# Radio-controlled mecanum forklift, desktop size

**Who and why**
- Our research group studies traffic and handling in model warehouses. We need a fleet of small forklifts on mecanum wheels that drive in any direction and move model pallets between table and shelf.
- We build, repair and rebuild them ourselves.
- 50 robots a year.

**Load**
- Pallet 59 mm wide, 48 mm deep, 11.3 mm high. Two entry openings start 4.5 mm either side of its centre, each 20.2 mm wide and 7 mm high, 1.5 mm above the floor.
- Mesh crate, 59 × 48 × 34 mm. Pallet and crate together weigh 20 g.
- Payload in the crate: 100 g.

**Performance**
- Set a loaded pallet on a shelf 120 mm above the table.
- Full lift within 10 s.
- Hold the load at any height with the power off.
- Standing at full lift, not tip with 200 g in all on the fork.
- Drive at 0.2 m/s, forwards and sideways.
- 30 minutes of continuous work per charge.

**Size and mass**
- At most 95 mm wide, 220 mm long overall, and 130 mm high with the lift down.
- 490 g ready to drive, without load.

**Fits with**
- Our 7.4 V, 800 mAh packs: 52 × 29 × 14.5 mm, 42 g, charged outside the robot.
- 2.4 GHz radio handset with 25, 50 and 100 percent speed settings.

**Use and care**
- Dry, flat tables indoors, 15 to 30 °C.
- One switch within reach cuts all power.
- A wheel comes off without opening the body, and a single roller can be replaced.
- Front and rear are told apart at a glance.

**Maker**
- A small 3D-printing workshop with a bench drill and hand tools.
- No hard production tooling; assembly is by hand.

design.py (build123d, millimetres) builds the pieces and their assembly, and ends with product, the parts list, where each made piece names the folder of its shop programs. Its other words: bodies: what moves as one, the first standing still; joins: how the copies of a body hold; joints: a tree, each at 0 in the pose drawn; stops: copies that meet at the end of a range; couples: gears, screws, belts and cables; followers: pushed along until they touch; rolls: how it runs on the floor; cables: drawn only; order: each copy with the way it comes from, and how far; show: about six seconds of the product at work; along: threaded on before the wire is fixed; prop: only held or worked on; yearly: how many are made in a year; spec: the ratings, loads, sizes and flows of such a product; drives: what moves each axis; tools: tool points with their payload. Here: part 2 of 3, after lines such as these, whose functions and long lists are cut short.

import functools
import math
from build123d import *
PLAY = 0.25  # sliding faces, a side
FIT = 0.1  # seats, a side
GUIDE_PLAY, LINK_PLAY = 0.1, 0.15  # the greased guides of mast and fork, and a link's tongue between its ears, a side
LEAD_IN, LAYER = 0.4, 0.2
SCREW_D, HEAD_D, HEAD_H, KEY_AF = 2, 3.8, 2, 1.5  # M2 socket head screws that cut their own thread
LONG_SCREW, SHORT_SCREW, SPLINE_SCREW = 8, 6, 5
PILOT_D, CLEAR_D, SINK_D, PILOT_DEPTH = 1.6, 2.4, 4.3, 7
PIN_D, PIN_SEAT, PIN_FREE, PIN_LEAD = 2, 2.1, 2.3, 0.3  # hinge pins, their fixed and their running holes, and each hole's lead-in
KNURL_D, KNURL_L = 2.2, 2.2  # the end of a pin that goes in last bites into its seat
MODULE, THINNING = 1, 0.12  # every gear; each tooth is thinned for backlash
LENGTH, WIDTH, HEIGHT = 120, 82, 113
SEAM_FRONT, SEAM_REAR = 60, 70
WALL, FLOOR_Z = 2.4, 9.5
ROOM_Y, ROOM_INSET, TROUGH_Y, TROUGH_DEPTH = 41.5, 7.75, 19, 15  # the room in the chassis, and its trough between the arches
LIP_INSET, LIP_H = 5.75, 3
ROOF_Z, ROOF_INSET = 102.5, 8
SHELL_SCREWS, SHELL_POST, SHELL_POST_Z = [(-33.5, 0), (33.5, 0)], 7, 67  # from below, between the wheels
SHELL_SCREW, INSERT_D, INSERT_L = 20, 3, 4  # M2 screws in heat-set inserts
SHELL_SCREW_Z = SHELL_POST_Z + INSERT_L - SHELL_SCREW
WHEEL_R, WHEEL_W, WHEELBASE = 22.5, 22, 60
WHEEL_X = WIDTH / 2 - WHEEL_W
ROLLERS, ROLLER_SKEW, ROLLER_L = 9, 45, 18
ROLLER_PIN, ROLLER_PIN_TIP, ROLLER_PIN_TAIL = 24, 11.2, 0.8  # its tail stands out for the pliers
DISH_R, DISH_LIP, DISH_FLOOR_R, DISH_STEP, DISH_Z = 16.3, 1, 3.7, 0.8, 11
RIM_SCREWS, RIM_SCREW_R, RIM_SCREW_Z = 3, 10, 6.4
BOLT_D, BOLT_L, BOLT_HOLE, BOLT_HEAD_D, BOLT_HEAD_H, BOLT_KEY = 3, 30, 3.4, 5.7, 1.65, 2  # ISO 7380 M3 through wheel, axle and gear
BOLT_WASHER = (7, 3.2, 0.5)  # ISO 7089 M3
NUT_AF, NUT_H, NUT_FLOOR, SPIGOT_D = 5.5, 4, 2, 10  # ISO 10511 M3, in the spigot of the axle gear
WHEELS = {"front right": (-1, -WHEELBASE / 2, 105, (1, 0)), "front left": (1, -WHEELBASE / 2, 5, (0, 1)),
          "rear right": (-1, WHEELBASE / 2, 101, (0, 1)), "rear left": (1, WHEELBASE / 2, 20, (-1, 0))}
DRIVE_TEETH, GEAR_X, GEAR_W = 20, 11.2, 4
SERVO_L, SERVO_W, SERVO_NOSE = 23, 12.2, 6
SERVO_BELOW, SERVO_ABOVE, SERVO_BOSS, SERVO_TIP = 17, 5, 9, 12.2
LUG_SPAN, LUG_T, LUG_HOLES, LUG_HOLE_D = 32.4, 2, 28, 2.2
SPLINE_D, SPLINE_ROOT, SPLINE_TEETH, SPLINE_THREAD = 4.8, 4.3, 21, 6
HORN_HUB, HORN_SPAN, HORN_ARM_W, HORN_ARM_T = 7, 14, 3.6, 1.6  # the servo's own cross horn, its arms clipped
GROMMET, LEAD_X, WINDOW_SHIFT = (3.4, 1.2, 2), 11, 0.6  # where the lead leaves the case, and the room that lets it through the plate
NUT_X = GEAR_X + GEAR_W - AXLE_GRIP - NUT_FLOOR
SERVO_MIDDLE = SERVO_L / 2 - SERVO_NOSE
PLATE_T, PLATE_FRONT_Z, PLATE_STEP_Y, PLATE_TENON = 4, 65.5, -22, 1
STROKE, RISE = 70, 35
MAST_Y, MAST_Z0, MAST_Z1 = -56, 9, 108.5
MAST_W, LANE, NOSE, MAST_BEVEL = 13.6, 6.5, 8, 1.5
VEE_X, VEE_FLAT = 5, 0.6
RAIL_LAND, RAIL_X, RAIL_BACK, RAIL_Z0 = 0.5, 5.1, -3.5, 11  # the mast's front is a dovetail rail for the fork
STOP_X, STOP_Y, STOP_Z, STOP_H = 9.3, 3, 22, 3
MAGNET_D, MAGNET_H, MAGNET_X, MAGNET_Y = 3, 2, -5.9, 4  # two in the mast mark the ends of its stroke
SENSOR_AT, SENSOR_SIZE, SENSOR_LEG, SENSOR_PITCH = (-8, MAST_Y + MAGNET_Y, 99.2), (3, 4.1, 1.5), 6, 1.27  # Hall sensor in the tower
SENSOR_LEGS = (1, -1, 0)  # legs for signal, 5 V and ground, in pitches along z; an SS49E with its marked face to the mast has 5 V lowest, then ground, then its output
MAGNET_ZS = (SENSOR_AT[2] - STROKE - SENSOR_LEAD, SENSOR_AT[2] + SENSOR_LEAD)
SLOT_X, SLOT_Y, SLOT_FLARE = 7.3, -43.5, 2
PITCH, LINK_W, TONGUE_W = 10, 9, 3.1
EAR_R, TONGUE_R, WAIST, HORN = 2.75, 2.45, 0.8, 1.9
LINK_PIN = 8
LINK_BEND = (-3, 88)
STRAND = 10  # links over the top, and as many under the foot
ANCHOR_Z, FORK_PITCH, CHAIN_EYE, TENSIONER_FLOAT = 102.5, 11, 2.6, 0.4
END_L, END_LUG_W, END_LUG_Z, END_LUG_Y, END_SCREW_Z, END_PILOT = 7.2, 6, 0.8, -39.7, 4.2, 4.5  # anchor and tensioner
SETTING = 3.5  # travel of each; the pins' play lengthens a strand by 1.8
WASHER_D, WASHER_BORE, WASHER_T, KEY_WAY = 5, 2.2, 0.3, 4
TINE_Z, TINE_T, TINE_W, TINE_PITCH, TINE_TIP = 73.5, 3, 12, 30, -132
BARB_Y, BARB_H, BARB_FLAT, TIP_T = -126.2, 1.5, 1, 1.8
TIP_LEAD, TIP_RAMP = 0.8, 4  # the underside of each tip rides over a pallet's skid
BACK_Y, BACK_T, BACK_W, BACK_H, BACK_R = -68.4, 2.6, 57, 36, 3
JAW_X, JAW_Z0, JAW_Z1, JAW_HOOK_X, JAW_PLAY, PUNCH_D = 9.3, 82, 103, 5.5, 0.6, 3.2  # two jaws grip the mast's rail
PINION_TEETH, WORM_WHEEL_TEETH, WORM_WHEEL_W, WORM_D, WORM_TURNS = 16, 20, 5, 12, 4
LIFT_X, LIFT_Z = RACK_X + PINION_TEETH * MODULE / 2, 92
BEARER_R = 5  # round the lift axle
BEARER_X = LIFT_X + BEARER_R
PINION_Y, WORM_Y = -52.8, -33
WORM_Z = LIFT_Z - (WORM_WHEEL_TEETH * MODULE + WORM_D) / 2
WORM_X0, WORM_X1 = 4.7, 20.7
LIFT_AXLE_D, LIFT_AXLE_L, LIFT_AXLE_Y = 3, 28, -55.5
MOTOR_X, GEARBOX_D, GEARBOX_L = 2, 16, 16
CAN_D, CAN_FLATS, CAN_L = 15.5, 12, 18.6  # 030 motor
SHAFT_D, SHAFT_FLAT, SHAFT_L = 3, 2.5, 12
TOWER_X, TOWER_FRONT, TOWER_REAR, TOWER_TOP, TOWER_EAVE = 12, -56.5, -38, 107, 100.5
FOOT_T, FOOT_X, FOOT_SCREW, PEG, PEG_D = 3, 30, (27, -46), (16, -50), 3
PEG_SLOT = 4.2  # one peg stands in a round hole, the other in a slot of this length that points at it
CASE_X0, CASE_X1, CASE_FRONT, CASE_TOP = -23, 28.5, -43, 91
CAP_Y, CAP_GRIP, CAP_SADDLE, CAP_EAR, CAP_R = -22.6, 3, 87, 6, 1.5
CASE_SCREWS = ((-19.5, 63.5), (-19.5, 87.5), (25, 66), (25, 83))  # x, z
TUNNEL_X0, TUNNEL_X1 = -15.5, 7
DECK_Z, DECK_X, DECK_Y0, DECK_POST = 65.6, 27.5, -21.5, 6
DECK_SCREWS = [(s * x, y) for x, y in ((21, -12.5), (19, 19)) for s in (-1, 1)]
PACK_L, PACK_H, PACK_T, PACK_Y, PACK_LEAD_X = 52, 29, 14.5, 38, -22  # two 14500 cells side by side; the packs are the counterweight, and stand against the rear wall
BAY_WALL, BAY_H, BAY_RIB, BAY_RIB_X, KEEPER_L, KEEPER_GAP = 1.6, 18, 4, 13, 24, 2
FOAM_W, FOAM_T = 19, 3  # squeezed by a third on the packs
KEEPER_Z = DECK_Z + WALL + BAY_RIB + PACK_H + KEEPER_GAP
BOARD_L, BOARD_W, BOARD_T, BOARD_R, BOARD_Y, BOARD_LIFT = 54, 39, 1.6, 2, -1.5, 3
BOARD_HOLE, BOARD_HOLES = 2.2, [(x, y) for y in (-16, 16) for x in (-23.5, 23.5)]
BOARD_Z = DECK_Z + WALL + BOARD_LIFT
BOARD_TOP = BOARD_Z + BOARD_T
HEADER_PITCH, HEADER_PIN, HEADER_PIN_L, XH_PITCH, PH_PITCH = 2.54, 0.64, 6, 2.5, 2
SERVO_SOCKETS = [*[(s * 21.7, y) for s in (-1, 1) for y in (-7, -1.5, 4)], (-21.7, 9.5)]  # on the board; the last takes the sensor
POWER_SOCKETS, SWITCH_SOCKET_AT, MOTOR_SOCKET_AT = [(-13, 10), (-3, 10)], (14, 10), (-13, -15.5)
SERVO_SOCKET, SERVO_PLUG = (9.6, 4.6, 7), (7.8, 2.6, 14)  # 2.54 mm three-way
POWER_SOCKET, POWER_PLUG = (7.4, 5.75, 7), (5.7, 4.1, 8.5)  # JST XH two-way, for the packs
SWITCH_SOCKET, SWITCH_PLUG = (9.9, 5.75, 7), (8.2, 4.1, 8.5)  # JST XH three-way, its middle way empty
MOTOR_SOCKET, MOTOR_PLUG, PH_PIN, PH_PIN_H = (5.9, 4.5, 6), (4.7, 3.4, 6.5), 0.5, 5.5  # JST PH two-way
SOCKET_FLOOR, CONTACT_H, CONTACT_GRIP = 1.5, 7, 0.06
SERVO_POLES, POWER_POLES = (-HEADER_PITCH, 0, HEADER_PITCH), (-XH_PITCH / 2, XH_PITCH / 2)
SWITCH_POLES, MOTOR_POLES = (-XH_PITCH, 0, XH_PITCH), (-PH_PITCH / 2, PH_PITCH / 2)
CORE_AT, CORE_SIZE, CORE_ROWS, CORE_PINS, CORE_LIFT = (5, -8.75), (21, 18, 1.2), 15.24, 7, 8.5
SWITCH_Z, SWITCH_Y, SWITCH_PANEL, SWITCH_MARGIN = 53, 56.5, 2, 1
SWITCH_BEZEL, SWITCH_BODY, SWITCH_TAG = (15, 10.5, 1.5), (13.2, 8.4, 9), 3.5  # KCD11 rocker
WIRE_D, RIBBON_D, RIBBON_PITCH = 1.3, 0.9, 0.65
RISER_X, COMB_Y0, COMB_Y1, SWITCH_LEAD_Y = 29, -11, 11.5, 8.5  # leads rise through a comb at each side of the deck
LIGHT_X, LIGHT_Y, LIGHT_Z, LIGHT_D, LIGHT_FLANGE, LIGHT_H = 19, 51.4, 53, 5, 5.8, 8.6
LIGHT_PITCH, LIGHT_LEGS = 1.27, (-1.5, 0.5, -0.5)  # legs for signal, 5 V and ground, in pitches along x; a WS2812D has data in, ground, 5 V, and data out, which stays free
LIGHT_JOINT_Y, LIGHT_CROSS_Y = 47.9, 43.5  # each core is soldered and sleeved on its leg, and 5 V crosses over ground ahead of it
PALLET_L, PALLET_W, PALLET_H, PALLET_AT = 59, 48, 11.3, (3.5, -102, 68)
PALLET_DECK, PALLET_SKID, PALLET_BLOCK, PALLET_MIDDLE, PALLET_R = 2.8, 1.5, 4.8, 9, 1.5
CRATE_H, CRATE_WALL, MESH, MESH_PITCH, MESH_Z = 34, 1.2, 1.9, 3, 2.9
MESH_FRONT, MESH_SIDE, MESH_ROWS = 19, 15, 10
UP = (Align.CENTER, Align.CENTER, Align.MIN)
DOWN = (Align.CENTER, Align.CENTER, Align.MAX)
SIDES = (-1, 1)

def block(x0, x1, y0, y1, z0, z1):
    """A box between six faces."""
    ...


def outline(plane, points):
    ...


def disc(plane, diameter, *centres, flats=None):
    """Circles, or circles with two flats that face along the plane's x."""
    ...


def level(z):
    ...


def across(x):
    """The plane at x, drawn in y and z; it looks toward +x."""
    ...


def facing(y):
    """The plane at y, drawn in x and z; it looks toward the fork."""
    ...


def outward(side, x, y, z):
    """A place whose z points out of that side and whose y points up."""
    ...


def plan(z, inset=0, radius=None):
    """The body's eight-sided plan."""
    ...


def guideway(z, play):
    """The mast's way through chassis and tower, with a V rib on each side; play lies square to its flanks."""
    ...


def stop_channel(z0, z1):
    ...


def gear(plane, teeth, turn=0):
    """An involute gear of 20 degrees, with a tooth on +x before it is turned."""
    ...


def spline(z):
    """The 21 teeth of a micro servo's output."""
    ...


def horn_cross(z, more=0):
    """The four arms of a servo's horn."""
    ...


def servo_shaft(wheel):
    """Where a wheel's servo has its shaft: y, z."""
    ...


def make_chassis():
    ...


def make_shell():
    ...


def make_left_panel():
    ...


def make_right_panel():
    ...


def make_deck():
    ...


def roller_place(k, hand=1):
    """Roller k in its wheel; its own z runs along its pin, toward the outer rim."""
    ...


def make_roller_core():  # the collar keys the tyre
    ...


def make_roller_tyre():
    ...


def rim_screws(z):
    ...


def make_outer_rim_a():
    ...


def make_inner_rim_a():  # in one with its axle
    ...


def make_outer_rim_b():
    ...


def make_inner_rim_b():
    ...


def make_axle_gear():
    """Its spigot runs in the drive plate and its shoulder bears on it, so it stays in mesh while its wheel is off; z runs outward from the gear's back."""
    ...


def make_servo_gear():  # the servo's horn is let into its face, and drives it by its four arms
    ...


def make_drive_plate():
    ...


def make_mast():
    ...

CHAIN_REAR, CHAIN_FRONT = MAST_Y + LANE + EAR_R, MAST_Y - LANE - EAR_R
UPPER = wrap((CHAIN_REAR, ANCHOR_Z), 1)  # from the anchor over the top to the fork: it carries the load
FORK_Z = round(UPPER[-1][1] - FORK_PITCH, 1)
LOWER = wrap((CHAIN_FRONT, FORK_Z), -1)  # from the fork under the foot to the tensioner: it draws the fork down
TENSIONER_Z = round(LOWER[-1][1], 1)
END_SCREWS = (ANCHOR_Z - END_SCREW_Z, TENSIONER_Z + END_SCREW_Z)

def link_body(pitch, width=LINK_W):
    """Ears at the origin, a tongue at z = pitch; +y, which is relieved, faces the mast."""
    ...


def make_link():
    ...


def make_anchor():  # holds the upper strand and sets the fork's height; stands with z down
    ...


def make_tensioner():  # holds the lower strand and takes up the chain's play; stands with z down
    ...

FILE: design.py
def make_fork():
    """Backrest and tines, in one with a link of the chain; the origin is that link's lower pin."""
    back, z = BACK_Y - CHAIN_FRONT, TINE_Z - FORK_Z
    tip, barb = TINE_TIP - CHAIN_FRONT, BARB_Y - CHAIN_FRONT
    with BuildPart() as part:
        with BuildSketch(facing(back)) as sketch:
            with Locations((0, z + BACK_H / 2)):
                Rectangle(BACK_W, BACK_H)
            fillet(sketch.vertices().group_by(Axis.Y)[-1], BACK_R)
        extrude(amount=BACK_T)
        root = back - BACK_T
        top = z + TINE_T
        tine = [(back, z), (back, top + BACK_R), (root, top + BACK_R), (root - BACK_R, top),
                (barb, top), (barb, top + BARB_H), (barb - BARB_FLAT, top + BARB_H), (tip, z + TIP_T), (tip, z + TIP_LEAD), (tip + TIP_RAMP, z)]
        for s in SIDES:
            extrude(outline(across(s * TINE_PITCH / 2), tine), TINE_W / 2, both=True)
        # its link of the chain, and beside it the two jaws that hook behind the mast's rail
        inner, face = LINK_W / 2 + PLAY, EAR_R - GUIDE_PLAY
        add(link_body(FORK_PITCH, 2 * inner) & block(-BACK_W, BACK_W, back, face, -PITCH, 2 * PITCH))
        add(block(-inner, inner, back, -EAR_R + WAIST, HORN + LEAD_IN, FORK_PITCH - EAR_R - PLAY))
        for s in SIDES:
            add(block(s * (TONGUE_W / 2 + LINK_PLAY), s * inner, back, -EAR_R + WAIST, -1, HORN + LEAD_IN))
        flank, hook, shoulder = MAST_W / 2 + GUIDE_PLAY, EAR_R + LANE + RAIL_BACK - PLAY, -LENGTH / 2 - JAW_PLAY - CHAIN_FRONT
        slope = lambda x: EAR_R + RAIL_LAND + MAST_W / 2 - x + GUIDE_PLAY * math.sqrt(2)
        jaw = [(inner, back), (JAW_X, back), (JAW_X, shoulder), (SLOT_X, shoulder), (SLOT_X + shoulder - hook, hook),
               (JAW_HOOK_X, hook), (JAW_HOOK_X, slope(JAW_HOOK_X)), (flank, slope(flank)), (flank, face), (inner, face)]
        for s in SIDES:
            extrude(outline(level(JAW_Z0 - FORK_Z), [(s * x, y) for x, y in jaw]), JAW_Z1 - JAW_Z0, dir=(0, 0, 1))
        extrude(disc(across(LINK_W / 2), PUNCH_D, (0, 0), (0, FORK_PITCH)), JAW_X, mode=Mode.SUBTRACT)  # ways for two pins and their punch
        extrude(disc(Plane.YZ, CHAIN_EYE, (0, FORK_PITCH)), TONGUE_W / 2, both=True, mode=Mode.SUBTRACT)
    return part.part


def make_lift_gear():  # worm wheel and long pinion in one
    twist = math.degrees(WORM_WHEEL_W * MODULE / WORM_D / (WORM_WHEEL_TEETH * MODULE / 2))
    length = WORM_Y + WORM_WHEEL_W / 2 - PINION_Y
    with BuildPart() as part:
        loft([gear(Plane.XY, WORM_WHEEL_TEETH, -twist / 2), gear(level(WORM_WHEEL_W), WORM_WHEEL_TEETH, twist / 2)], ruled=True)
        Cylinder(PINION_TEETH * MODULE / 2 - 1.5 * MODULE, length, align=UP)
        extrude(gear(level(WORM_WHEEL_W), PINION_TEETH), length - WORM_WHEEL_W)
        Cylinder((LIFT_AXLE_D + PLAY) / 2, length, align=UP, mode=Mode.SUBTRACT)
    return part.part


def d_shaft(z, more=0):
    with BuildSketch(level(z)) as sketch:
        Circle(SHAFT_D / 2 + more)
        with Locations((SHAFT_FLAT + more, 0)):
            Rectangle(SHAFT_D, 2 * SHAFT_D, mode=Mode.SUBTRACT)
    return sketch.sketch


def make_worm():  # a stock worm with one right-hand start, self-locking
    lead, flank, length = math.pi * MODULE, math.tan(math.radians(20)), WORM_X1 - WORM_X0
    root, tip = WORM_D / 2 - 1.25 * MODULE, WORM_D / 2 + MODULE
    half = lambda r: lead / 4 - THINNING / 4 - (r - WORM_D / 2) * flank
    foot, start = root - FIT / 2, LIFT_X - WORM_X0 - (WORM_TURNS + 1) * lead / 2
    tooth = outline(Plane.XZ, [(foot, -half(foot)), (tip, -half(tip)), (tip, half(tip)), (foot, half(foot))])
    turn = sweep(tooth, Helix(lead, lead, WORM_D / 2), is_frenet=True)
    with BuildPart() as part:
        Cylinder(root, length, align=UP, rotation=(0, 0, 45))
        for k in range(WORM_TURNS):  # whole turns, which end blunt
            add(turn.moved(Pos(0, 0, start + k * lead)), clean=False)
        extrude(d_shaft(0, FIT / 5), length, mode=Mode.SUBTRACT)
    return part.part


@functools.cache
def gear_room():
    """The room that tower and cap leave for motor, worm and lift gear."""
    axis = (WORM_Y, WORM_Z)
    with BuildPart() as part:
        extrude(disc(across(MOTOR_X + FIT), GEARBOX_D + 2 * FIT, axis), -GEARBOX_L - 2 * FIT)
        extrude(disc(across(0), CAN_D + 2 * FIT, axis, flats=CAN_FLATS + 2 * FIT), -WIDTH / 2)
        extrude(disc(across(0), SHAFT_D + 2, axis), WORM_X0)
        extrude(disc(across(WORM_X0 - PLAY), WORM_D + 2 * MODULE + 4 * PLAY, axis), WORM_X1 - WORM_X0 + 2 * PLAY)
        rear = WORM_Y + WORM_WHEEL_W / 2 + PLAY
        extrude(disc(facing(rear), (WORM_WHEEL_TEETH + 3) * MODULE, (LIFT_X, LIFT_Z)), WORM_WHEEL_W + 3 * PLAY)
        extrude(disc(facing(rear), (PINION_TEETH + 3) * MODULE, (LIFT_X, LIFT_Z)), rear - PINION_Y + PLAY)
        add(block(TUNNEL_X0, TUNNEL_X1, -ROOM_Y, 0, 0, PLATE_FRONT_Z + PLAY))  # over the drive plate and a servo's lead
    return part.part


def make_tower():  # upper guide of the mast and front half of the lift's gear case
    slope = ROOF_INSET / (HEIGHT - ROOF_Z)
    rib_y = MAST_Y - VEE_FLAT - MAST_W / 2 + VEE_X + PLAY
    with BuildPart() as part:
        add(block(-FOOT_X, FOOT_X, TOWER_FRONT, -ROOM_Y, SEAM_FRONT, SEAM_FRONT + FOOT_T))
        extrude(plan(SEAM_FRONT, LIP_INSET), FOOT_T, mode=Mode.INTERSECT)
        side = [(TOWER_FRONT, SEAM_FRONT), (TOWER_REAR, SEAM_FRONT), (TOWER_REAR, TOWER_TOP), (TOWER_FRONT + slope * (TOWER_TOP - TOWER_EAVE), TOWER_TOP), (TOWER_FRONT, TOWER_EAVE)]
        extrude(outline(Plane.YZ, side), TOWER_X, both=True)
        add(block(-SLOT_X + FIT, SLOT_X - FIT, rib_y, TOWER_FRONT, SEAM_FRONT, TOWER_EAVE))
        add(block(0, BEARER_X, TOWER_FRONT, PINION_Y - PLAY, SEAM_FRONT, LIFT_Z + BEARER_R))  # bearer of the axle
        add(block(CASE_X0, CASE_X1, CASE_FRONT, WORM_Y, SEAM_FRONT, CASE_TOP))
        add(gear_room(), mode=Mode.SUBTRACT)
        add(block(LIFT_X, WIDTH, PINION_Y - PLAY, 0, LIFT_Z - BEARER_R, HEIGHT), mode=Mode.SUBTRACT)
        extrude(guideway(0, GUIDE_PLAY), HEIGHT, dir=(0, 0, 1), mode=Mode.SUBTRACT)
        add(stop_channel(0, STOP_Z + STOP_H + STROKE), mode=Mode.SUBTRACT)  # its end is the upper stop
        with Locations(outward(-1, -SENSOR_AT[0], *SENSOR_AT[1:])):  # the sensor's pocket
            Box(SENSOR_SIZE[0] + 2 * FIT, SENSOR_SIZE[1] + 2 * FIT, TOWER_X, align=UP, mode=Mode.SUBTRACT)
        # groove and slots in which anchor and tensioner are set toward each other, and room for the lower washer
        add(block(-END_LUG_W / 2 - PLAY, END_LUG_W / 2 + PLAY, SLOT_Y, END_LUG_Y, 0, ANCHOR_Z - END_LUG_Z + PLAY), mode=Mode.SUBTRACT)
        with BuildSketch(facing(TOWER_REAR)):
            with Locations(*[(0, z + s * SETTING / 2) for s, z in zip(SIDES, END_SCREWS)]):
                SlotCenterToCenter(SETTING, CLEAR_D, rotation=90)
        extrude(amount=TOWER_REAR - SLOT_Y, mode=Mode.SUBTRACT)
        add(block(-WASHER_D / 2 - LEAD_IN, WASHER_D, TOWER_REAR, WORM_Y, WORM_Z + WORM_D / 2, HEIGHT), mode=Mode.SUBTRACT)
        extrude(disc(facing(PINION_Y), LIFT_AXLE_D + FIT, (LIFT_X, LIFT_Z)), PINION_Y - LIFT_AXLE_Y, mode=Mode.SUBTRACT)
        extrude(disc(facing(WORM_Y), PILOT_D, *CASE_SCREWS), PILOT_DEPTH, mode=Mode.SUBTRACT)
        extrude(disc(level(SEAM_FRONT), CLEAR_D, *[(s * FOOT_SCREW[0], FOOT_SCREW[1]) for s in SIDES]), FOOT_T, mode=Mode.SUBTRACT)
        with BuildSketch(level(SEAM_FRONT)):  # the hole places the tower, the slot only squares it
            with Locations(PEG):
                Circle(PEG_D / 2 + FIT)
            with Locations((-PEG[0], PEG[1])):
                SlotOverall(PEG_SLOT, PEG_D + 2 * FIT)
        extrude(amount=FOOT_T, mode=Mode.SUBTRACT)
    return part.part


def make_gear_cap():  # rear half of the lift's gear case
    with BuildPart() as part:
        with BuildSketch(facing(CAP_Y)) as sketch:
            Polygon((CASE_X0, SEAM_FRONT + 2 * PLAY), (CASE_X1, SEAM_FRONT + 2 * PLAY), (CASE_X1, CAP_SADDLE), (BEARER_X, LIFT_Z + BEARER_R), (LIFT_X - BEARER_R, LIFT_Z + BEARER_R),
                    (0, CAP_SADDLE), (CASE_X0 + 1.5 * CAP_EAR, CAP_SADDLE), (CASE_X0 + CAP_EAR, CASE_TOP), (CASE_X0, CASE_TOP), align=None)
            fillet(sketch.vertices(), CAP_R)
        extrude(amount=CAP_Y - WORM_Y)
        add(gear_room(), mode=Mode.SUBTRACT)
        extrude(disc(facing(LIFT_AXLE_Y + LIFT_AXLE_L + PLAY), LIFT_AXLE_D + FIT, (LIFT_X, LIFT_Z)), LIFT_AXLE_L, mode=Mode.SUBTRACT)
        add(block(0, CASE_X1, WORM_Y, WORM_Y + WORM_WHEEL_W / 2 + PLAY, CAP_SADDLE, HEIGHT), mode=Mode.SUBTRACT)  # open beside the worm wheel
        add(block(-KEY_WAY / 2, KEY_WAY / 2, WORM_Y, CAP_Y, END_SCREWS[1] - KEY_AF, HEIGHT), mode=Mode.SUBTRACT)  # way for the key to the tensioner
        extrude(disc(facing(CAP_Y), CLEAR_D, *CASE_SCREWS), CAP_Y - WORM_Y, mode=Mode.SUBTRACT)
        extrude(disc(facing(CAP_Y), SINK_D, *CASE_SCREWS), CAP_Y - WORM_Y - CAP_GRIP, mode=Mode.SUBTRACT)
    return part.part


def make_receiver_board():
    with BuildPart() as part:
        with BuildSketch():
            RectangleRounded(BOARD_L, BOARD_W, BOARD_R)
            with Locations(*BOARD_HOLES):
                Circle(BOARD_HOLE / 2, mode=Mode.SUBTRACT)
        extrude(amount=BOARD_T)
    return part.part


# ---------------------------------------------------------------- load

def make_pallet():
    under = PALLET_H - PALLET_DECK
    with BuildPart() as part:
        with BuildSketch(level(under)):
            RectangleRounded(PALLET_L, PALLET_W, PALLET_R)
            with GridLocations(PALLET_L / 5, 0, 4, 1):  # gaps between the planks
                Rectangle(PALLET_R, PALLET_W - 3 * PALLET_BLOCK, mode=Mode.SUBTRACT)
        extrude(amount=PALLET_DECK)
        with BuildSketch():
            with GridLocations(0, (PALLET_W - PALLET_BLOCK) / 2, 1, 3):
                RectangleRounded(PALLET_L, PALLET_BLOCK, PALLET_R)
        extrude(amount=under)
        for s in SIDES:
            add(block(s * PALLET_MIDDLE / 2, s * (PALLET_L / 2 - PALLET_BLOCK), -PALLET_W, PALLET_W, PALLET_SKID, under), mode=Mode.SUBTRACT)
    return part.part


def make_crate():
    def holes(plane, columns):
        rows = plane * Pos(0, MESH_Z + MESH_PITCH * (MESH_ROWS - 1) / 2, -PALLET_L)
        return [Solid.extrude(rows * place * Face.make_rect(MESH, MESH), plane.z_dir * 2 * PALLET_L) for place in GridLocations(MESH_PITCH, MESH_PITCH, columns, MESH_ROWS).local_locations]

    with BuildPart() as part:
        Box(PALLET_L, PALLET_W, CRATE_H, align=UP)
        with Locations((0, 0, CRATE_WALL)):
            Box(PALLET_L - 2 * CRATE_WALL, PALLET_W - 2 * CRATE_WALL, CRATE_H, align=UP, mode=Mode.SUBTRACT)
        add(holes(Plane.XZ, MESH_FRONT), mode=Mode.SUBTRACT, clean=False)
        add(holes(Plane.YZ, MESH_SIDE), mode=Mode.SUBTRACT, clean=False)
    return part.part



def make_servo():
    with BuildPart() as part:
        with Locations((0, SERVO_MIDDLE, -SERVO_BELOW)):
            Box(SERVO_W, SERVO_L, SERVO_BELOW + SERVO_ABOVE, align=UP)
        fillet(part.edges().filter_by(Axis.Z), 1)
        with BuildSketch():
            with Locations((0, SERVO_MIDDLE)):
                RectangleRounded(SERVO_W - 2 * FIT, LUG_SPAN, 1)
                with GridLocations(0, LUG_HOLES, 1, 2):
                    Circle(LUG_HOLE_D / 2, mode=Mode.SUBTRACT)
        extrude(amount=LUG_T)
        with BuildSketch():
            Circle(SERVO_NOSE - 2 * FIT)
            with Locations((0, SERVO_NOSE)):
                Circle(SERVO_NOSE / 2)
        extrude(amount=SERVO_BOSS)
        with Locations((0, SERVO_L - SERVO_NOSE, -LEAD_X - PLATE_T / 2)):
            Box(*GROMMET, align=(Align.CENTER, Align.MIN, Align.CENTER))
        extrude(disc(level(LUG_T), SPLINE_D + FIT), SERVO_BOSS, mode=Mode.SUBTRACT)
    return part.part


def make_servo_spline():
    with BuildPart() as part:
        extrude(disc(level(LUG_T + FIT), SPLINE_D), SERVO_BOSS - LUG_T - FIT)
        extrude(spline(SERVO_BOSS), SERVO_TIP - SERVO_BOSS)
        extrude(disc(level(SERVO_TIP), SCREW_D), -SPLINE_THREAD, mode=Mode.SUBTRACT)
    return part.part


def make_servo_horn():
    with BuildPart() as part:
        Cylinder(HORN_HUB / 2, GEAR_W, align=UP)
        extrude(horn_cross(GEAR_W), -HORN_ARM_T)
        extrude(spline(0), PLATE_T / 2 + SERVO_TIP - GEAR_X, mode=Mode.SUBTRACT)
        Cylinder(SCREW_D / 2 + FIT, GEAR_W, align=UP, mode=Mode.SUBTRACT)
    return part.part


def make_lift_sensor():  # its legs are bent back
    with BuildPart() as part:
        Box(*SENSOR_SIZE, align=UP)
        with Locations((LEAD_IN - SENSOR_SIZE[0] / 2, 0, 0)):
            with GridLocations(0, SENSOR_PITCH, 1, 3):
                Box(LEAD_IN, LEAD_IN, SENSOR_LEG, align=UP)
    return part.part


def make_lift_motor():
    with BuildPart() as part:
        Cylinder(GEARBOX_D / 2, GEARBOX_L, align=DOWN)
        chamfer(part.edges().filter_by(GeomType.CIRCLE), LEAD_IN)
        extrude(disc(level(-GEARBOX_L), CAN_D, flats=CAN_FLATS), -CAN_L)
        with Locations((0, 0, -GEARBOX_L - CAN_L)):
            with GridLocations(CAN_FLATS / 2, 0, 2, 1):
                Box(1.5, LEAD_IN, 2, align=DOWN)
        Cylinder((SHAFT_D + FIT) / 2, SHAFT_L, align=DOWN, mode=Mode.SUBTRACT)
    return part.part


def make_lift_motor_shaft():
    with BuildPart() as part:
        Cylinder(SHAFT_D / 2, SHAFT_L - FIT, align=DOWN)
        extrude(d_shaft(0), SHAFT_L)
    return part.part


def make_pack():  # its wrap and protection circuit lie inside this outline
    with BuildPart() as part:
        with BuildSketch(Plane.YZ):
            with Locations((0, PACK_H / 2)):
                SlotOverall(PACK_H, PACK_T, rotation=90)
        extrude(amount=PACK_L / 2, both=True)
    return part.part


def make_foam_pad():
    with BuildPart() as part:
        Box(KEEPER_L, FOAM_W, FOAM_T, align=DOWN)
    return part.part


def make_controller():
    with BuildPart() as part:
        with BuildSketch(level(CORE_LIFT)):
            RectangleRounded(*CORE_SIZE[:2], 1.5)
        extrude(amount=CORE_SIZE[2])
        with Locations((2, 0, CORE_LIFT + CORE_SIZE[2])):
            Box(12, 11, 2, align=UP)  # radio under its shield
        with Locations((4 - CORE_SIZE[0] / 2 - 1, 0, CORE_LIFT + CORE_SIZE[2])):
            Box(6, 9, 3.2, align=UP)  # USB-C socket
        with GridLocations(0, CORE_ROWS, 1, 2):
            with Locations((0, 0, CORE_LIFT)):
                with GridLocations(HEADER_PITCH, 0, CORE_PINS, 1):
                    Box(HEADER_PIN, HEADER_PIN, HEADER_PIN_L, align=DOWN)
    return part.part


def make_controller_socket():
    with BuildPart() as part:
        Box(CORE_PINS * HEADER_PITCH, HEADER_PITCH, CORE_LIFT, align=UP)
        with Locations((0, 0, CORE_LIFT)):
            with GridLocations(HEADER_PITCH, 0, CORE_PINS, 1):
                Box(HEADER_PIN, HEADER_PIN - CONTACT_GRIP, HEADER_PIN_L + 1, align=DOWN, mode=Mode.SUBTRACT)
    return part.part


def plug_body(size):
    """Two bevelled corners key the plug in its socket."""
    with BuildPart() as part:
        with BuildSketch(level(SOCKET_FLOOR)) as sketch:
            Rectangle(*size[:2])
            chamfer(sketch.vertices().group_by(Axis.Y)[-1], 2 * LEAD_IN)
        extrude(amount=size[2])
    return part.part


def make_socket(size, plug, poles, pin=HEADER_PIN):
    with BuildPart() as part:
        Box(*size, align=UP)
        add(plug_body((plug[0], plug[1] - CONTACT_GRIP, plug[2])), mode=Mode.SUBTRACT)
        with Locations(*[(x, 0) for x in poles]):
            Box(pin, pin - CONTACT_GRIP, SOCKET_FLOOR, align=UP, mode=Mode.SUBTRACT)
    return part.part


def make_plug(size, poles):  # without its crimped contacts
    with BuildPart() as part:
        add(plug_body(size))
        extrude(disc(Plane.XY, WIRE_D + PLAY, *[(x, 0) for x in poles]), SOCKET_FLOOR + size[2], mode=Mode.SUBTRACT)
    return part.part


def make_contact(pin=HEADER_PIN, height=CONTACT_H):
    with BuildPart() as part:
        Box(pin, pin, height, align=UP)
    return part.part


def make_switch():
    wide, high, deep = SWITCH_BODY
    with BuildPart() as part:
        Box(*SWITCH_BEZEL, align=UP)
        Box(*SWITCH_BODY, align=DOWN)
        extrude(outline(Plane.XZ, [(-5, 1), (5, 1), (5, 3.4), (0, 2.2), (-5, 2)]), 3.2, both=True)
        for s in SIDES:
            extrude(outline(Plane.XZ, [(s * (wide / 2 - FIT), -SWITCH_PANEL), (s * (wide / 2 + 0.6), -SWITCH_PANEL), (s * (wide / 2 - FIT), 2 - deep)]), high / 4, both=True)
            with Locations((s * SWITCH_TAG, 0, -deep)):
                Box(0.6, 2.8, 4, align=DOWN)
    return part.part


def make_tail_light():
    with BuildPart() as part:
        Cylinder(LIGHT_D / 2, LIGHT_H, align=UP)
        fillet(part.edges().sort_by(Axis.Z)[-1], LIGHT_D / 2 - FIT)
        Cylinder(LIGHT_FLANGE / 2, 1, align=UP)
        with GridLocations(LIGHT_PITCH, 0, 4, 1):
            Box(0.5, 0.5, 4, align=DOWN)
    return part.part


def screw(length):
    with BuildPart() as part:
        Cylinder(HEAD_D / 2, HEAD_H, align=UP)
        Cylinder(SCREW_D / 2, length, align=DOWN)
        ends = part.edges().filter_by(GeomType.CIRCLE).sort_by(Axis.Z)
        chamfer([ends[0], ends[-1]], 0.2)
        with BuildSketch(level(HEAD_H)):
            RegularPolygon(KEY_AF / 2, 6, major_radius=False)
        extrude(amount=-1.1, mode=Mode.SUBTRACT)
    return part.part


def make_washer(outside, bore, thickness):
    with BuildPart() as part:
        Cylinder(outside / 2, thickness, align=UP)
        Cylinder(bore / 2, thickness, align=UP, mode=Mode.SUBTRACT)
    return part.part


def make_wheel_bolt():
    with BuildPart() as part:
        Cylinder(BOLT_HEAD_D / 2, BOLT_HEAD_H, align=UP)
        fillet(part.edges().sort_by(Axis.Z)[-1], BOLT_HEAD_H - LEAD_IN)
        Cylinder(BOLT_D / 2, BOLT_L, align=DOWN)
        with BuildSketch(level(BOLT_HEAD_H)):
            RegularPolygon(BOLT_KEY / 2, 6, major_radius=False)
        extrude(amount=-1.1, mode=Mode.SUBTRACT)
    return part.part


def make_wheel_nut():
    with BuildPart() as part:
        with BuildSketch():
            RegularPolygon(NUT_AF / 2, 6, major_radius=False)
            Circle(BOLT_D / 2, mode=Mode.SUBTRACT)
        extrude(amount=NUT_H)
    return part.part


def make_insert():
    with BuildPart() as part:
        Cylinder(INSERT_D / 2, INSERT_L, align=DOWN)
        Cylinder(SCREW_D / 2, INSERT_L, align=DOWN, mode=Mode.SUBTRACT)
    return part.part


def knurled_pin(length, knurl_z):  # the knurl is drawn plain, at its crests
    with BuildPart() as part:
        add(rod(PIN_D, length, PIN_LEAD))
        extrude(disc(level(knurl_z), KNURL_D), KNURL_L)
    return part.part


def rod(diameter, length, bevel):
    with BuildPart() as part:
        Cylinder(diameter / 2, length, align=UP)
        chamfer(part.edges().filter_by(GeomType.CIRCLE), bevel)
    return part.part


# ---------------------------------------------------------------- where the copies stand

def along_chain(ears, tongue):
    return Location((0, *ears), (math.degrees(math.atan2(ears[0] - tongue[0], tongue[1] - ears[1])), 0, 0))


def way(place, direction=(0, 0, 1)):
    """One of a place's own directions, in the product."""
    return [round(v, 4) for v in (place * Pos(*direction)).position - place.position]


def servo_gear_place(wheel):
    """Turned so that it meshes with its axle gear."""
    side, y, turn, (dy, dz) = WHEELS[wheel]
    toward = math.degrees(math.atan2(dy, -side * dz))
    return Location((side * GEAR_X, *servo_shaft(wheel)), (0, side * 90, 0)) * Rot(0, 0, 2 * toward - turn + 180 + 180 / DRIVE_TEETH)


wheel_at = [Location((s * WHEEL_X, y, WHEEL_R), (0, s * 90, 0)) * Rot(0, 0, turn) for s, y, turn, _ in WHEELS.values()]
hands = [-s * int(math.copysign(1, y)) for s, y, _, _ in WHEELS.values()]  # the upper rollers form an X
roller_at = [wheel * roller_place(k, hand) for wheel, hand in zip(wheel_at, hands) for k in range(ROLLERS)]
servo_at = [outward(WHEELS[w][0], PLATE_T / 2, *servo_shaft(w)) for w in WHEELS]
servo_gear_at = [servo_gear_place(w) for w in WHEELS]
link_at = [along_chain(b, a) for strand in (UPPER, LOWER) for a, b in zip(strand, strand[1:])]
chain_pins = [*UPPER[1:], *LOWER[1:], LOWER[0], UPPER[0]]
motor_at = outward(1, MOTOR_X, WORM_Y, WORM_Z)
worm_at = outward(1, WORM_X0, WORM_Y, WORM_Z) * Rot(0, 0, 90)
pack_at = [Pos(0, PACK_Y + s * (PACK_T + PLAY) / 2, DECK_Z + WALL + BAY_RIB) for s in SIDES]
on_board = lambda x, y: Pos(x, BOARD_Y + y, BOARD_TOP)
connectors = {"Servo": (SERVO_SOCKETS, SERVO_POLES), "Power": (POWER_SOCKETS, POWER_POLES), "Switch": ([SWITCH_SOCKET_AT], SWITCH_POLES), "Motor": ([MOTOR_SOCKET_AT], MOTOR_POLES)}
contacts, fine_contacts = ([(on_board(x + pole_x, y), f"{kind} socket-{k}") for kind in kinds for k, (x, y) in enumerate(connectors[kind][0], 1) for pole_x in connectors[kind][1]]
                           for kinds in (("Servo", "Power", "Switch"), ("Motor",)))
from_rear = lambda x, y, z: Location((x, y, z), (-90, 0, 0))
long_screw_at = [
    *[wheel * place * Rot(180, 0, 0) for wheel in wheel_at for place in rim_screws(RIM_SCREW_Z)],
    *[from_rear(x, WORM_Y + CAP_GRIP, z) for x, z in CASE_SCREWS],
    *[Pos(s * FOOT_SCREW[0], FOOT_SCREW[1], SEAM_FRONT + FOOT_T) for s in SIDES],
    *[Pos(x, y, DECK_Z + WALL) for x, y in DECK_SCREWS]]
short_screw_at = [
    *[servo * Pos(0, SERVO_MIDDLE + s * LUG_HOLES / 2, LUG_T) for servo in servo_at for s in SIDES],
    *[on_board(x, y) for x, y in BOARD_HOLES],
    *[from_rear(0, TOWER_REAR + WASHER_T, z) for z in END_SCREWS]]

if __name__ == "__main__":
    tyre, core, link, axle_gear, servo_gear = make_roller_tyre(), make_roller_core(), make_link(), make_axle_gear(), make_servo_gear()
    outer_a, outer_b, inner_a, inner_b = make_outer_rim_a(), make_outer_rim_b(), make_inner_rim_a(), make_inner_rim_b()
    servo, servo_spline, pack, light, core_socket = make_servo(), make_servo_spline(), make_pack(), make_tail_light(), make_controller_socket()
    servo_socket, power_socket = make_socket(SERVO_SOCKET, SERVO_PLUG, SERVO_POLES), make_socket(POWER_SOCKET, POWER_PLUG, POWER_POLES)
    servo_plug, power_plug, contact, fine_contact = make_plug(SERVO_PLUG, SERVO_POLES), make_plug(POWER_PLUG, POWER_POLES), make_contact(), make_contact(PH_PIN, PH_PIN_H)
    long_screw, short_screw, spline_screw, washer = screw(LONG_SCREW), screw(SHORT_SCREW), screw(SPLINE_SCREW), make_washer(WASHER_D, WASHER_BORE, WASHER_T)

    roller_pin, chain_pin = knurled_pin(ROLLER_PIN, ROLLER_PIN_TAIL + PIN_LEAD), knurled_pin(LINK_PIN, LINK_PIN - KNURL_L - PIN_LEAD)
    horn, bolt, bolt_washer, nut = make_servo_horn(), make_wheel_bolt(), make_washer(*BOLT_WASHER), make_wheel_nut()
    magnet, shell_screw, insert = rod(MAGNET_D, MAGNET_H, 0.2), screw(SHELL_SCREW), make_insert()
    assembly = Compound(children=[
        Location() * make_chassis(),  # Chassis-1
        Location() * make_shell(),  # Shell-1
        Location() * make_left_panel(),  # Left panel-1
        Location() * make_right_panel(),  # Right panel-1
        *[Location((x, y, SHELL_POST_Z), (180, 0, 0)) * insert for x, y in SHELL_SCREWS],  # Shell insert
        *[Location((x, y, SHELL_SCREW_Z), (180, 0, 0)) * shell_screw for x, y in SHELL_SCREWS],  # Shell screw
        *[place * outer_a for place, hand in zip(wheel_at, hands) if hand > 0],  # Outer rim A
        *[place * outer_b for place, hand in zip(wheel_at, hands) if hand < 0],  # Outer rim B
        *[place * inner_a for place, hand in zip(wheel_at, hands) if hand > 0],  # Inner rim A
        *[place * inner_b for place, hand in zip(wheel_at, hands) if hand < 0],  # Inner rim B
        *[place * tyre for place in roller_at],  # Roller tyre
        *[place * core for place in roller_at],  # Roller core
        *[place * Pos(0, 0, ROLLER_PIN_TIP - ROLLER_PIN) * roller_pin for place in roller_at],  # Roller pin
        *[place * Pos(0, 0, GEAR_X - WHEEL_X) * axle_gear for place in wheel_at],  # Axle gear
        *[place * Pos(0, 0, NUT_X - WHEEL_X) * Rot(180, 0, 0) * nut for place in wheel_at],  # Wheel nut
        *[place * Pos(0, 0, DISH_Z) * bolt_washer for place in wheel_at],  # Wheel washer
        *[place * Pos(0, 0, DISH_Z + BOLT_WASHER[2]) * bolt for place in wheel_at],  # Wheel bolt
        Location() * make_drive_plate(),  # Drive plate-1
        *[place * servo for place in servo_at],  # Servo
        *[place * Pos(0, 0, PLATE_T / 2 - GEAR_X) * servo_spline for place in servo_gear_at],  # Servo spline
        *[place * servo_gear for place in servo_gear_at],  # Servo gear
        *[place * horn for place in servo_gear_at],  # Servo horn
        *[place * Pos(0, 0, GEAR_W) * spline_screw for place in servo_gear_at],  # Spline screw
        Pos(0, MAST_Y, RISE) * make_mast(),  # Mast-1
        *[outward(1, MAGNET_X, MAST_Y + MAGNET_Y, z + RISE) * magnet for z in MAGNET_ZS],  # Magnet
        Pos(0, CHAIN_FRONT, FORK_Z) * make_fork(),  # Fork-1
        *[place * link for place in link_at],  # Link
        Location((0, CHAIN_REAR, ANCHOR_Z), (180, 0, 0)) * make_anchor(),  # Anchor-1
        *[outward(1, LINK_W / 2 - LINK_PIN, y, z) * chain_pin for y, z in chain_pins],  # Chain pin
        Location((0, CHAIN_REAR, TENSIONER_Z), (180, 0, 0)) * make_tensioner(),  # Tensioner-1
        *[from_rear(0, TOWER_REAR, z) * washer for z in END_SCREWS],  # Washer
        Location() * make_tower(),  # Tower-1
        outward(-1, -SENSOR_AT[0], *SENSOR_AT[1:]) * make_lift_sensor(),  # Lift sensor-1
        Location() * make_gear_cap(),  # Gear cap-1
        from_rear(LIFT_X, LIFT_AXLE_Y, LIFT_Z) * rod(LIFT_AXLE_D, LIFT_AXLE_L, 0.3),  # Lift axle-1
        Location((LIFT_X, WORM_Y + WORM_WHEEL_W / 2, LIFT_Z), (90, 0, 0)) * make_lift_gear(),  # Lift gear-1
        worm_at * make_worm(),  # Worm-1
        motor_at * make_lift_motor(),  # Lift motor-1
        motor_at * Rot(0, 0, 90) * make_lift_motor_shaft(),  # Lift motor shaft-1
        Location() * make_deck(),  # Deck-1
        Pos(0, BOARD_Y, BOARD_Z) * make_receiver_board(),  # Receiver board-1
        *[on_board(CORE_AT[0], CORE_AT[1] + s * CORE_ROWS / 2) * core_socket for s in SIDES],  # Controller socket
        on_board(*CORE_AT) * make_controller(),  # Controller-1
        *[on_board(x, y) * servo_socket for x, y in SERVO_SOCKETS],  # Servo socket
        *[on_board(x, y) * servo_plug for x, y in SERVO_SOCKETS],  # Servo plug
        *[on_board(x, y) * power_socket for x, y in POWER_SOCKETS],  # Power socket
        *[on_board(x, y) * power_plug for x, y in POWER_SOCKETS],  # Power plug
        on_board(*SWITCH_SOCKET_AT) * make_socket(SWITCH_SOCKET, SWITCH_PLUG, SWITCH_POLES),  # Switch socket-1
        on_board(*SWITCH_SOCKET_AT) * make_plug(SWITCH_PLUG, SWITCH_POLES),  # Switch plug-1
        on_board(*MOTOR_SOCKET_AT) * make_socket(MOTOR_SOCKET, MOTOR_PLUG, MOTOR_POLES, PH_PIN),  # Motor socket-1
        on_board(*MOTOR_SOCKET_AT) * make_plug(MOTOR_PLUG, MOTOR_POLES),  # Motor plug-1
        *[place * contact for place, _ in contacts],  # Contact pin
        *[place * fine_contact for place, _ in fine_contacts],  # Fine contact pin
        *[place * pack for place in pack_at],  # Battery pack
        Pos(0, PACK_Y, KEEPER_Z) * make_foam_pad(),  # Foam pad-1
        from_rear(0, SWITCH_Y, SWITCH_Z) * Rot(0, 0, 90) * make_switch(),  # Power switch-1
        *[from_rear(s * LIGHT_X, LIGHT_Y, LIGHT_Z) * light for s in SIDES],  # Tail light
        *[place * long_screw for place in long_screw_at],  # Long screw
        *[place * short_screw for place in short_screw_at],  # Short screw
        Pos(*PALLET_AT) * make_pallet(),  # Pallet-1
        Pos(*PALLET_AT) * Pos(0, 0, PALLET_H) * make_crate(),  # Crate-1
    ])


# ---------------------------------------------------------------- the product

def copies(name, first, last=None):
    return [f"{name}-{k}" for k in range(first, (last or first) + 1)]


def put(names, direction=None, travel=20, **more):
    return {"put": [names] if isinstance(names, str) else names, **({"from": list(direction), "travel": travel} if direction else {}), **more}


def printed(name, colour, material="PLA"):
    return {name: {"folder": name.lower().replace(" ", "_"), "material": material, "finish": f"{colour} plastic"}}


def hinge_pin(length):
    return {"bought": f"knurled hinge pin {PIN_D} x {length}, straight knurl at one end", "material": "steel", "finish": "steel"}


def self_tapping(length):
    return {"bought": f"socket head self-tapping screw M2 x {length}", "material": "steel", "finish": "blackened steel",
            "threads": [{"male": True, "d": SCREW_D, "pitch": -0.6, "from": [0, 0, 0], "to": [0, 0, -length]}]}


def lead(finish, *points, diameter=WIRE_D):
    return {"d": diameter, "finish": finish, "through": [["body", list(p), list(d)] for p, d in points]}


def ribbon(*points, ends=((), (), ())):
    """Signal, 5 V and ground side by side; they lie flat in the comb and spread at the plug. ends: each core's own way up to the first point."""
    free, flat, spread = (RIBBON_PITCH, RIBBON_PITCH, 0), (RIBBON_D, 0, 0), (HEADER_PITCH, 0, 0)
    shifts = [free] * (len(points) - 5) + [flat, flat, free, spread, spread]
    return [lead(colour, *end, *[(Vector(p) + Vector(shift) * k, d) for (p, d), shift in zip(points, shifts)], diameter=RIBBON_D)
            for k, (colour, end) in enumerate(zip(CORE_COLOURS, ends), -1)]


ORANGE, SILVER, BLACK = "#f2680c", "#8f908b", "#262626"
CORE_COLOURS = ("orange plastic", "red plastic", "black plastic")  # signal, 5 V, ground
SERVO = "continuous-rotation micro servo 9 g, 5 V, 110 rpm, 0.13 N m"
GEARMOTOR = "030 gear motor 7.4 V with 48:1 planetary gearbox, 300 rpm"
X, Y, Z, MINUS_X, MINUS_Y, MINUS_Z = (1, 0, 0), (0, 1, 0), (0, 0, 1), (-1, 0, 0), (0, -1, 0), (0, 0, -1)
LINKS = 2 * STRAND

bodies, joins, joints, couples, drives, groups = {"body": ["Chassis-1"]}, [], [], [], [], []

# Wheels, their rollers and their drives
for w, (name, (side, y, _, _)) in enumerate(WHEELS.items(), 1):
    hand = f"{'A' if hands[w - 1] > 0 else 'B'}-{hands[:w].count(hands[w - 1])}"
    rollers, screws = range(ROLLERS * (w - 1) + 1, ROLLERS * w + 1), copies("Long screw", RIM_SCREWS * (w - 1) + 1, RIM_SCREWS * w)
    bodies[f"{name} wheel"] = [f"Outer rim {hand}", f"Inner rim {hand}", f"Axle gear-{w}", f"Wheel nut-{w}", f"Wheel washer-{w}", f"Wheel bolt-{w}", *screws, *[f"Roller pin-{k}" for k in rollers]]
    bodies[f"{name} servo"] = [f"Servo spline-{w}", f"Servo horn-{w}", f"Servo gear-{w}", f"Spline screw-{w}"]
    joins += [[f"Servo horn-{w}", f"Servo gear-{w}", "glue"], [f"Wheel nut-{w}", f"Axle gear-{w}", "glue"]]
    joints += [{"name": f"{name} wheel", "type": "hinge", "on": "body", "moves": f"{name} wheel", "at": [side * WHEEL_X, y, WHEEL_R], "axis": X},
               {"name": f"{name} servo", "type": "hinge", "on": "body", "moves": f"{name} servo", "at": [side * GEAR_X, *servo_shaft(name)], "axis": X}]
    couples.append({"follows": f"{name} servo", "drive": f"{name} wheel", "ratio": -1, "between": [f"Servo gear-{w}", f"Axle gear-{w}"]})
    drives.append({"joint": f"{name} wheel", "by": [f"Servo-{w}", f"Servo spline-{w}"], "rated": 0.04, "peak": 0.12, "speed": 660})
    for k in rollers:
        bodies[f"roller {k}"] = [f"Roller tyre-{k}", f"Roller core-{k}"]
        joins += [[f"Roller tyre-{k}", f"Roller core-{k}", "overmould"], [f"Roller pin-{k}", f"Inner rim {hand}", "press"]]
        joints.append({"name": f"roller {k}", "type": "hinge", "on": f"{name} wheel", "moves": f"roller {k}", "at": roller_at[k - 1].position, "axis": way(roller_at[k - 1])})
        groups.append({"group": f"roller {k}", "steps": [put(f"Roller core-{k}"), put(f"Roller tyre-{k}", way(roller_at[k - 1]))]})
    # The rims are screwed together first; then each roller is laid in its bed and pinned, and comes out again the same way.
    groups += [{"group": f"{name} wheel", "steps": [
        put(f"Inner rim {hand}"), put(f"Outer rim {hand}", (side, 0, 0)), put(screws, (-side, 0, 0), 30),
        *[step for k in rollers for step in (put(f"@roller {k}", way(roller_at[k - 1], X)), put(f"Roller pin-{k}", way(roller_at[k - 1], MINUS_Z), ROLLER_PIN + 2))]]},
        {"group": f"{name} servo gear", "steps": [put(f"Servo gear-{w}"), put(f"Servo horn-{w}", (side, 0, 0))]},
        {"group": f"{name} axle gear", "steps": [put(f"Axle gear-{w}"), put(f"Wheel nut-{w}", (-side, 0, 0))]}]

# Lift: worm, lift gear, rack on the mast; the chain over the mast's nose doubles the stroke at the fork
bodies.update({"mast": ["Mast-1", "Magnet-1", "Magnet-2"], "fork": ["Fork-1", f"Chain pin-{LINKS + 1}", "Pallet-1", "Crate-1"], "lift gear": ["Lift gear-1"], "worm": ["Worm-1", "Lift motor shaft-1"]})
joints += [{"name": "mast", "type": "slide", "on": "body", "moves": "mast", "at": [0, MAST_Y, LIFT_Z], "axis": Z, "range": [-RISE, STROKE - RISE]},
           {"name": "fork", "type": "slide", "on": "mast", "moves": "fork", "at": [0, MAST_Y - LANE, FORK_Z + FORK_PITCH / 2], "axis": Z, "range": [-RISE, STROKE - RISE]},
           {"name": "lift gear", "type": "hinge", "on": "body", "moves": "lift gear", "at": [LIFT_X, WORM_Y, LIFT_Z], "axis": Y},
           {"name": "worm", "type": "hinge", "on": "body", "moves": "worm", "at": [LIFT_X, WORM_Y, WORM_Z], "axis": X}]
couples += [{"follows": "fork", "drive": "mast", "ratio": 1, "between": ["Fork-1", f"Chain pin-{STRAND}"]},
            {"follows": "lift gear", "drive": "mast", "ratio": 360 / (math.pi * MODULE * PINION_TEETH), "between": ["Lift gear-1", "Mast-1"]},
            {"follows": "worm", "drive": "lift gear", "ratio": WORM_WHEEL_TEETH, "between": ["Worm-1", "Lift gear-1"]}]
# Worm, rack, guides and noses run in PTFE grease: the rated load then asks 8 N of the mast.
drives.append({"joint": "mast", "by": ["Lift motor-1", "Lift motor shaft-1"], "rated": 12, "peak": 23, "speed": 12.5})
for first, strand, parent, heading in ((1, UPPER, "body", 90), (STRAND + 1, LOWER, "fork", -90)):
    for k, (a, b) in enumerate(zip(strand, strand[1:]), first):
        bend = (math.degrees(math.atan2(b[1] - a[1], b[0] - a[0])) - heading + 180) % 360 - 180
        bodies[f"link {k}"] = [f"Link-{k}", f"Chain pin-{k}"]
        joins.append([f"Chain pin-{k}", f"Link-{k}", "press"])
        joints.append({"name": f"link {k}", "type": "hinge", "on": parent, "moves": f"link {k}", "at": [0, *a], "axis": X, "range": [round(limit - bend, 1) for limit in LINK_BEND]})
        parent, heading = f"link {k}", heading + bend

joins += [[f"Chain pin-{LINKS + 1}", "Fork-1", "press"], [f"Chain pin-{LINKS + 2}", "Anchor-1", "press"], ["Lift axle-1", "Tower-1", "glue"],
          ["Left panel-1", "Shell-1", "glue"], ["Right panel-1", "Shell-1", "glue"], ["Foam pad-1", "Shell-1", "glue"], ["Power switch-1", "Chassis-1", "snap"],
          *[[light, "Chassis-1", "glue"] for light in copies("Tail light", 1, 2)],
          *[[magnet, "Mast-1", "glue"] for magnet in copies("Magnet", 1, 2)], ["Lift sensor-1", "Tower-1", "glue"],
          *[[insert, "Shell-1", "press"] for insert in copies("Shell insert", 1, 2)],
          # plugs and controller are held by their sprung contacts, and pull out by hand
          *[[f"{kind} plug-{k}", f"{kind} socket-{k}", "press"] for kind, (sockets, _) in connectors.items() for k in range(1, len(sockets) + 1)],
          *[join for pin, pins in (("Contact pin", contacts), ("Fine contact pin", fine_contacts)) for k, (_, socket) in enumerate(pins, 1)
            for join in ([f"{pin}-{k}", socket, "press"], [f"{pin}-{k}", "Receiver board-1", "solder"])],
          *[join for socket in copies("Controller socket", 1, 2) for join in ([socket, "Receiver board-1", "solder"], ["Controller-1", socket, "press"])],
          ["Pallet-1", "Fork-1", "rests"], ["Crate-1", "Pallet-1", "rests"]]

servo_sides = [(side, 0, 0) for side, *_ in WHEELS.values()]
order = [
    *groups,
    {"group": "drives", "steps": [
        put("Drive plate-1"),
        *[step for w, (side, *_) in enumerate(servo_sides, 1) for step in (  # each servo is held low until its lead is through the notch
            put([f"Servo-{w}", f"Servo spline-{w}"], path=[[side * PLATE_T, 0, 0], [0, 0, -WINDOW_SHIFT], [side * 30, 0, 0]]), put(copies("Short screw", 2 * w - 1, 2 * w), (side, 0, 0)))],
        *[put(f"@{name} {gear} gear", out) for name, out in zip(WHEELS, servo_sides) for gear in ("servo", "axle")]]},
    {"group": "motor", "steps": [put(["Lift motor-1", "Lift motor shaft-1"]), put("Worm-1", X)]},
    {"group": "lift", "steps": [
        put("Mast-1"), put(copies("Magnet", 1, 2), Y), put("Fork-1", Z, STROKE),
        # each link is pinned to the one before it as soon as it is laid on
        *[step for k in range(STRAND, 0, -1) for step in (put(f"Link-{k}", way(link_at[k - 1], (0, -0.5 * (k < STRAND - 1), 1))), put(f"Chain pin-{k}", X))],
        *[step for k in range(STRAND + 1, LINKS + 1) for step in (
            put(f"Link-{k}", way(link_at[k - 1], (0, -0.5 * (k > STRAND + 2), -1))), put(f"Chain pin-{k - 1 if k > STRAND + 1 else LINKS + 1}", X))],
        put("Anchor-1", path=[[0, 0, -HORN], [0, 20, 0]]), put(f"Chain pin-{LINKS + 2}", X), put("Tensioner-1", path=[[0, 0, HORN], [0, 20, 0]]), put(f"Chain pin-{LINKS}", X),
        put("Tower-1", Z, HEIGHT), put("Lift sensor-1", MINUS_X), put(copies("Washer", 1, 2), Y), put(copies("Short screw", 13, 14), Y),
        put("Lift axle-1", Y), put("Lift gear-1", Y, 35), put("@motor", Y), put("Gear cap-1", Y), put(copies("Long screw", 13, 16), Y)]},
    {"group": "receiver", "steps": [put("Receiver board-1"), put(copies("Servo socket", 1, len(SERVO_SOCKETS)), Z),
                                    put([*copies("Power socket", 1, len(POWER_SOCKETS)), "Switch socket-1", "Motor socket-1", *copies("Controller socket", 1, 2)], Z),
                                    put([*copies("Contact pin", 1, len(contacts)), *copies("Fine contact pin", 1, len(fine_contacts))], Z), put("Controller-1", Z)]},
    {"group": "shell", "steps": [put("Shell-1"), put("Left panel-1", (1, -1, 0)), put("Right panel-1", (-1, -1, 0)), put([*copies("Shell insert", 1, 2), "Foam pad-1"], MINUS_Z)]},
    put("Chassis-1"), put("Power switch-1", Y), put(copies("Tail light", 1, 2), path=[[0, -20, 0], [0, 0, 30]]),
    put("@drives", Z, STROKE),
    *[put(f"Spline screw-{w}", out, 30) for w, out in enumerate(servo_sides, 1)],
    put("@lift", Z, STROKE), put(copies("Long screw", 17, 18), Z), put("Deck-1", Z, 50), put(copies("Long screw", 19, 22), Z),
    put("@receiver", Z, 40), put(copies("Short screw", 9, 12), Z), put("Battery pack-1", Z, 40), put("Battery pack-2", Z, 40),
    put([plug for kind, (sockets, _) in connectors.items() for plug in copies(f"{kind} plug", 1, len(sockets))], Z),
    *[step for w, (name, out) in enumerate(zip(WHEELS, servo_sides), 1) for step in (put(f"@{name} wheel", out, 30), put(f"Wheel washer-{w}", out), put(f"Wheel bolt-{w}", out, 2 * BOLT_L))],
    put("@shell", Z, HEIGHT), put(copies("Shell screw", 1, 2), MINUS_Z, HEIGHT), put("Pallet-1", path=[[0, 0, BARB_H + PLAY], [0, -PALLET_L, 0]]), put("Crate-1", Z, 40)]

# Rails, all on the receiver board:
#   7.4 V, 3 A   two protected packs, charged outside; each through an ideal diode, then a 3 A fuse and the switch (the stop)
#   5 V, 3 A     step-down converter: four servos (0.6 A each at stall), controller, two tail lights
#   3.3 V        inside the controller, from its own regulator
# Lift motor: H-bridge on 7.4 V, limited to 0.33 A (24 N at the mast), its inputs pulled low at reset, motor plug.
# Servos: their own drivers, pulses from the controller, servo plugs 1, 2, 4, 5.
# Tail lights: servo plugs 3 and 6. Packs: power plugs 1 and 2. Switch: the outer ways of the switch plug. There is no encoder or brake; the worm holds the load.
# Lift sensor: 5 V, servo plug 7, through a divider to an analogue input. The mast's two magnets face it with opposite poles; the controller
# stops the motor 0.2 mm short of either stop, and between them reckons the fork's height from the motor's running time.
# Driving: the controller ramps every change of speed at 0.5 m/s2, and allows only the 25% setting (65 mm/s) while the fork is over 20 mm up;
# with the rated load at full lift the rear wheels would leave the floor at 1.6 m/s2.
SERVO_PLUG_TOP, POWER_PLUG_TOP = (BOARD_TOP + SOCKET_FLOOR + plug[2] for plug in (SERVO_PLUG, POWER_PLUG))


def riser(socket):
    """A three-core lead, from under the deck up into its plug."""
    x, y = SERVO_SOCKETS[socket][0], BOARD_Y + SERVO_SOCKETS[socket][1]
    s = math.copysign(1, x)
    return [((s * RISER_X, y, DECK_Z - 1), Z), ((s * RISER_X, y, SERVO_PLUG_TOP + 1), Z), (((s * RISER_X + x) / 2, y, SERVO_PLUG_TOP + 5.4), (-s, 0, 0)),
            ((x, y, SERVO_PLUG_TOP), MINUS_Z), ((x, y, BOARD_TOP + CONTACT_H), MINUS_Z)]


def servo_end(wheel):
    y, z = servo_shaft(wheel)
    return (-WHEELS[wheel][0] * LEAD_X, y, z + SERVO_L - SERVO_NOSE), Z


def light_ends(side):
    """The three cores of a tail light, from their legs to where they cross."""
    crossing = ((-LIGHT_PITCH, 0), (0, LIGHT_PITCH / 2), (0, -LIGHT_PITCH / 2))
    return [[((side * LIGHT_X + leg * LIGHT_PITCH, LIGHT_JOINT_Y, LIGHT_Z), MINUS_Y), ((side * LIGHT_X + x, LIGHT_CROSS_Y, LIGHT_Z + z), MINUS_Y)]
            for leg, (x, z) in zip(LIGHT_LEGS, crossing)]


def pole(kind, s, socket=0, drop=0, contact=CONTACT_H):
    """A wire's way down into an outer way of its plug, as far as the contact."""
    sockets, poles = connectors[kind]
    x, y = sockets[socket]
    return [((x + s * poles[-1], BOARD_Y + y, z), MINUS_Z) for z in (POWER_PLUG_TOP + drop, BOARD_TOP + contact)]


sensor_x, sensor_y = SERVO_SOCKETS[-1][0], BOARD_Y + SERVO_SOCKETS[-1][1]
leg_x, leg_y, leg_z = SENSOR_AT[0] - SENSOR_LEG, SENSOR_AT[1] + SENSOR_SIZE[0] / 2 - LEAD_IN, SENSOR_AT[2]
sensor_lead = [lead(colour, ((leg_x + 1, leg_y, leg_z + leg * SENSOR_PITCH), MINUS_X), ((leg_x - 5, leg_y + 5, leg_z + leg * SENSOR_PITCH), Y),
                    ((leg_x - 10 + k * WIRE_D, -24, leg_z + 3), Y), ((sensor_x - 2 + k * WIRE_D, sensor_y - 8, leg_z + 2), Y),
                    *[((sensor_x + k * HEADER_PITCH, sensor_y, z), MINUS_Z) for z in (SERVO_PLUG_TOP + 5, BOARD_TOP + CONTACT_H)], diameter=RIBBON_D)
               for k, (colour, leg) in enumerate(zip(CORE_COLOURS, SENSOR_LEGS), -1)]
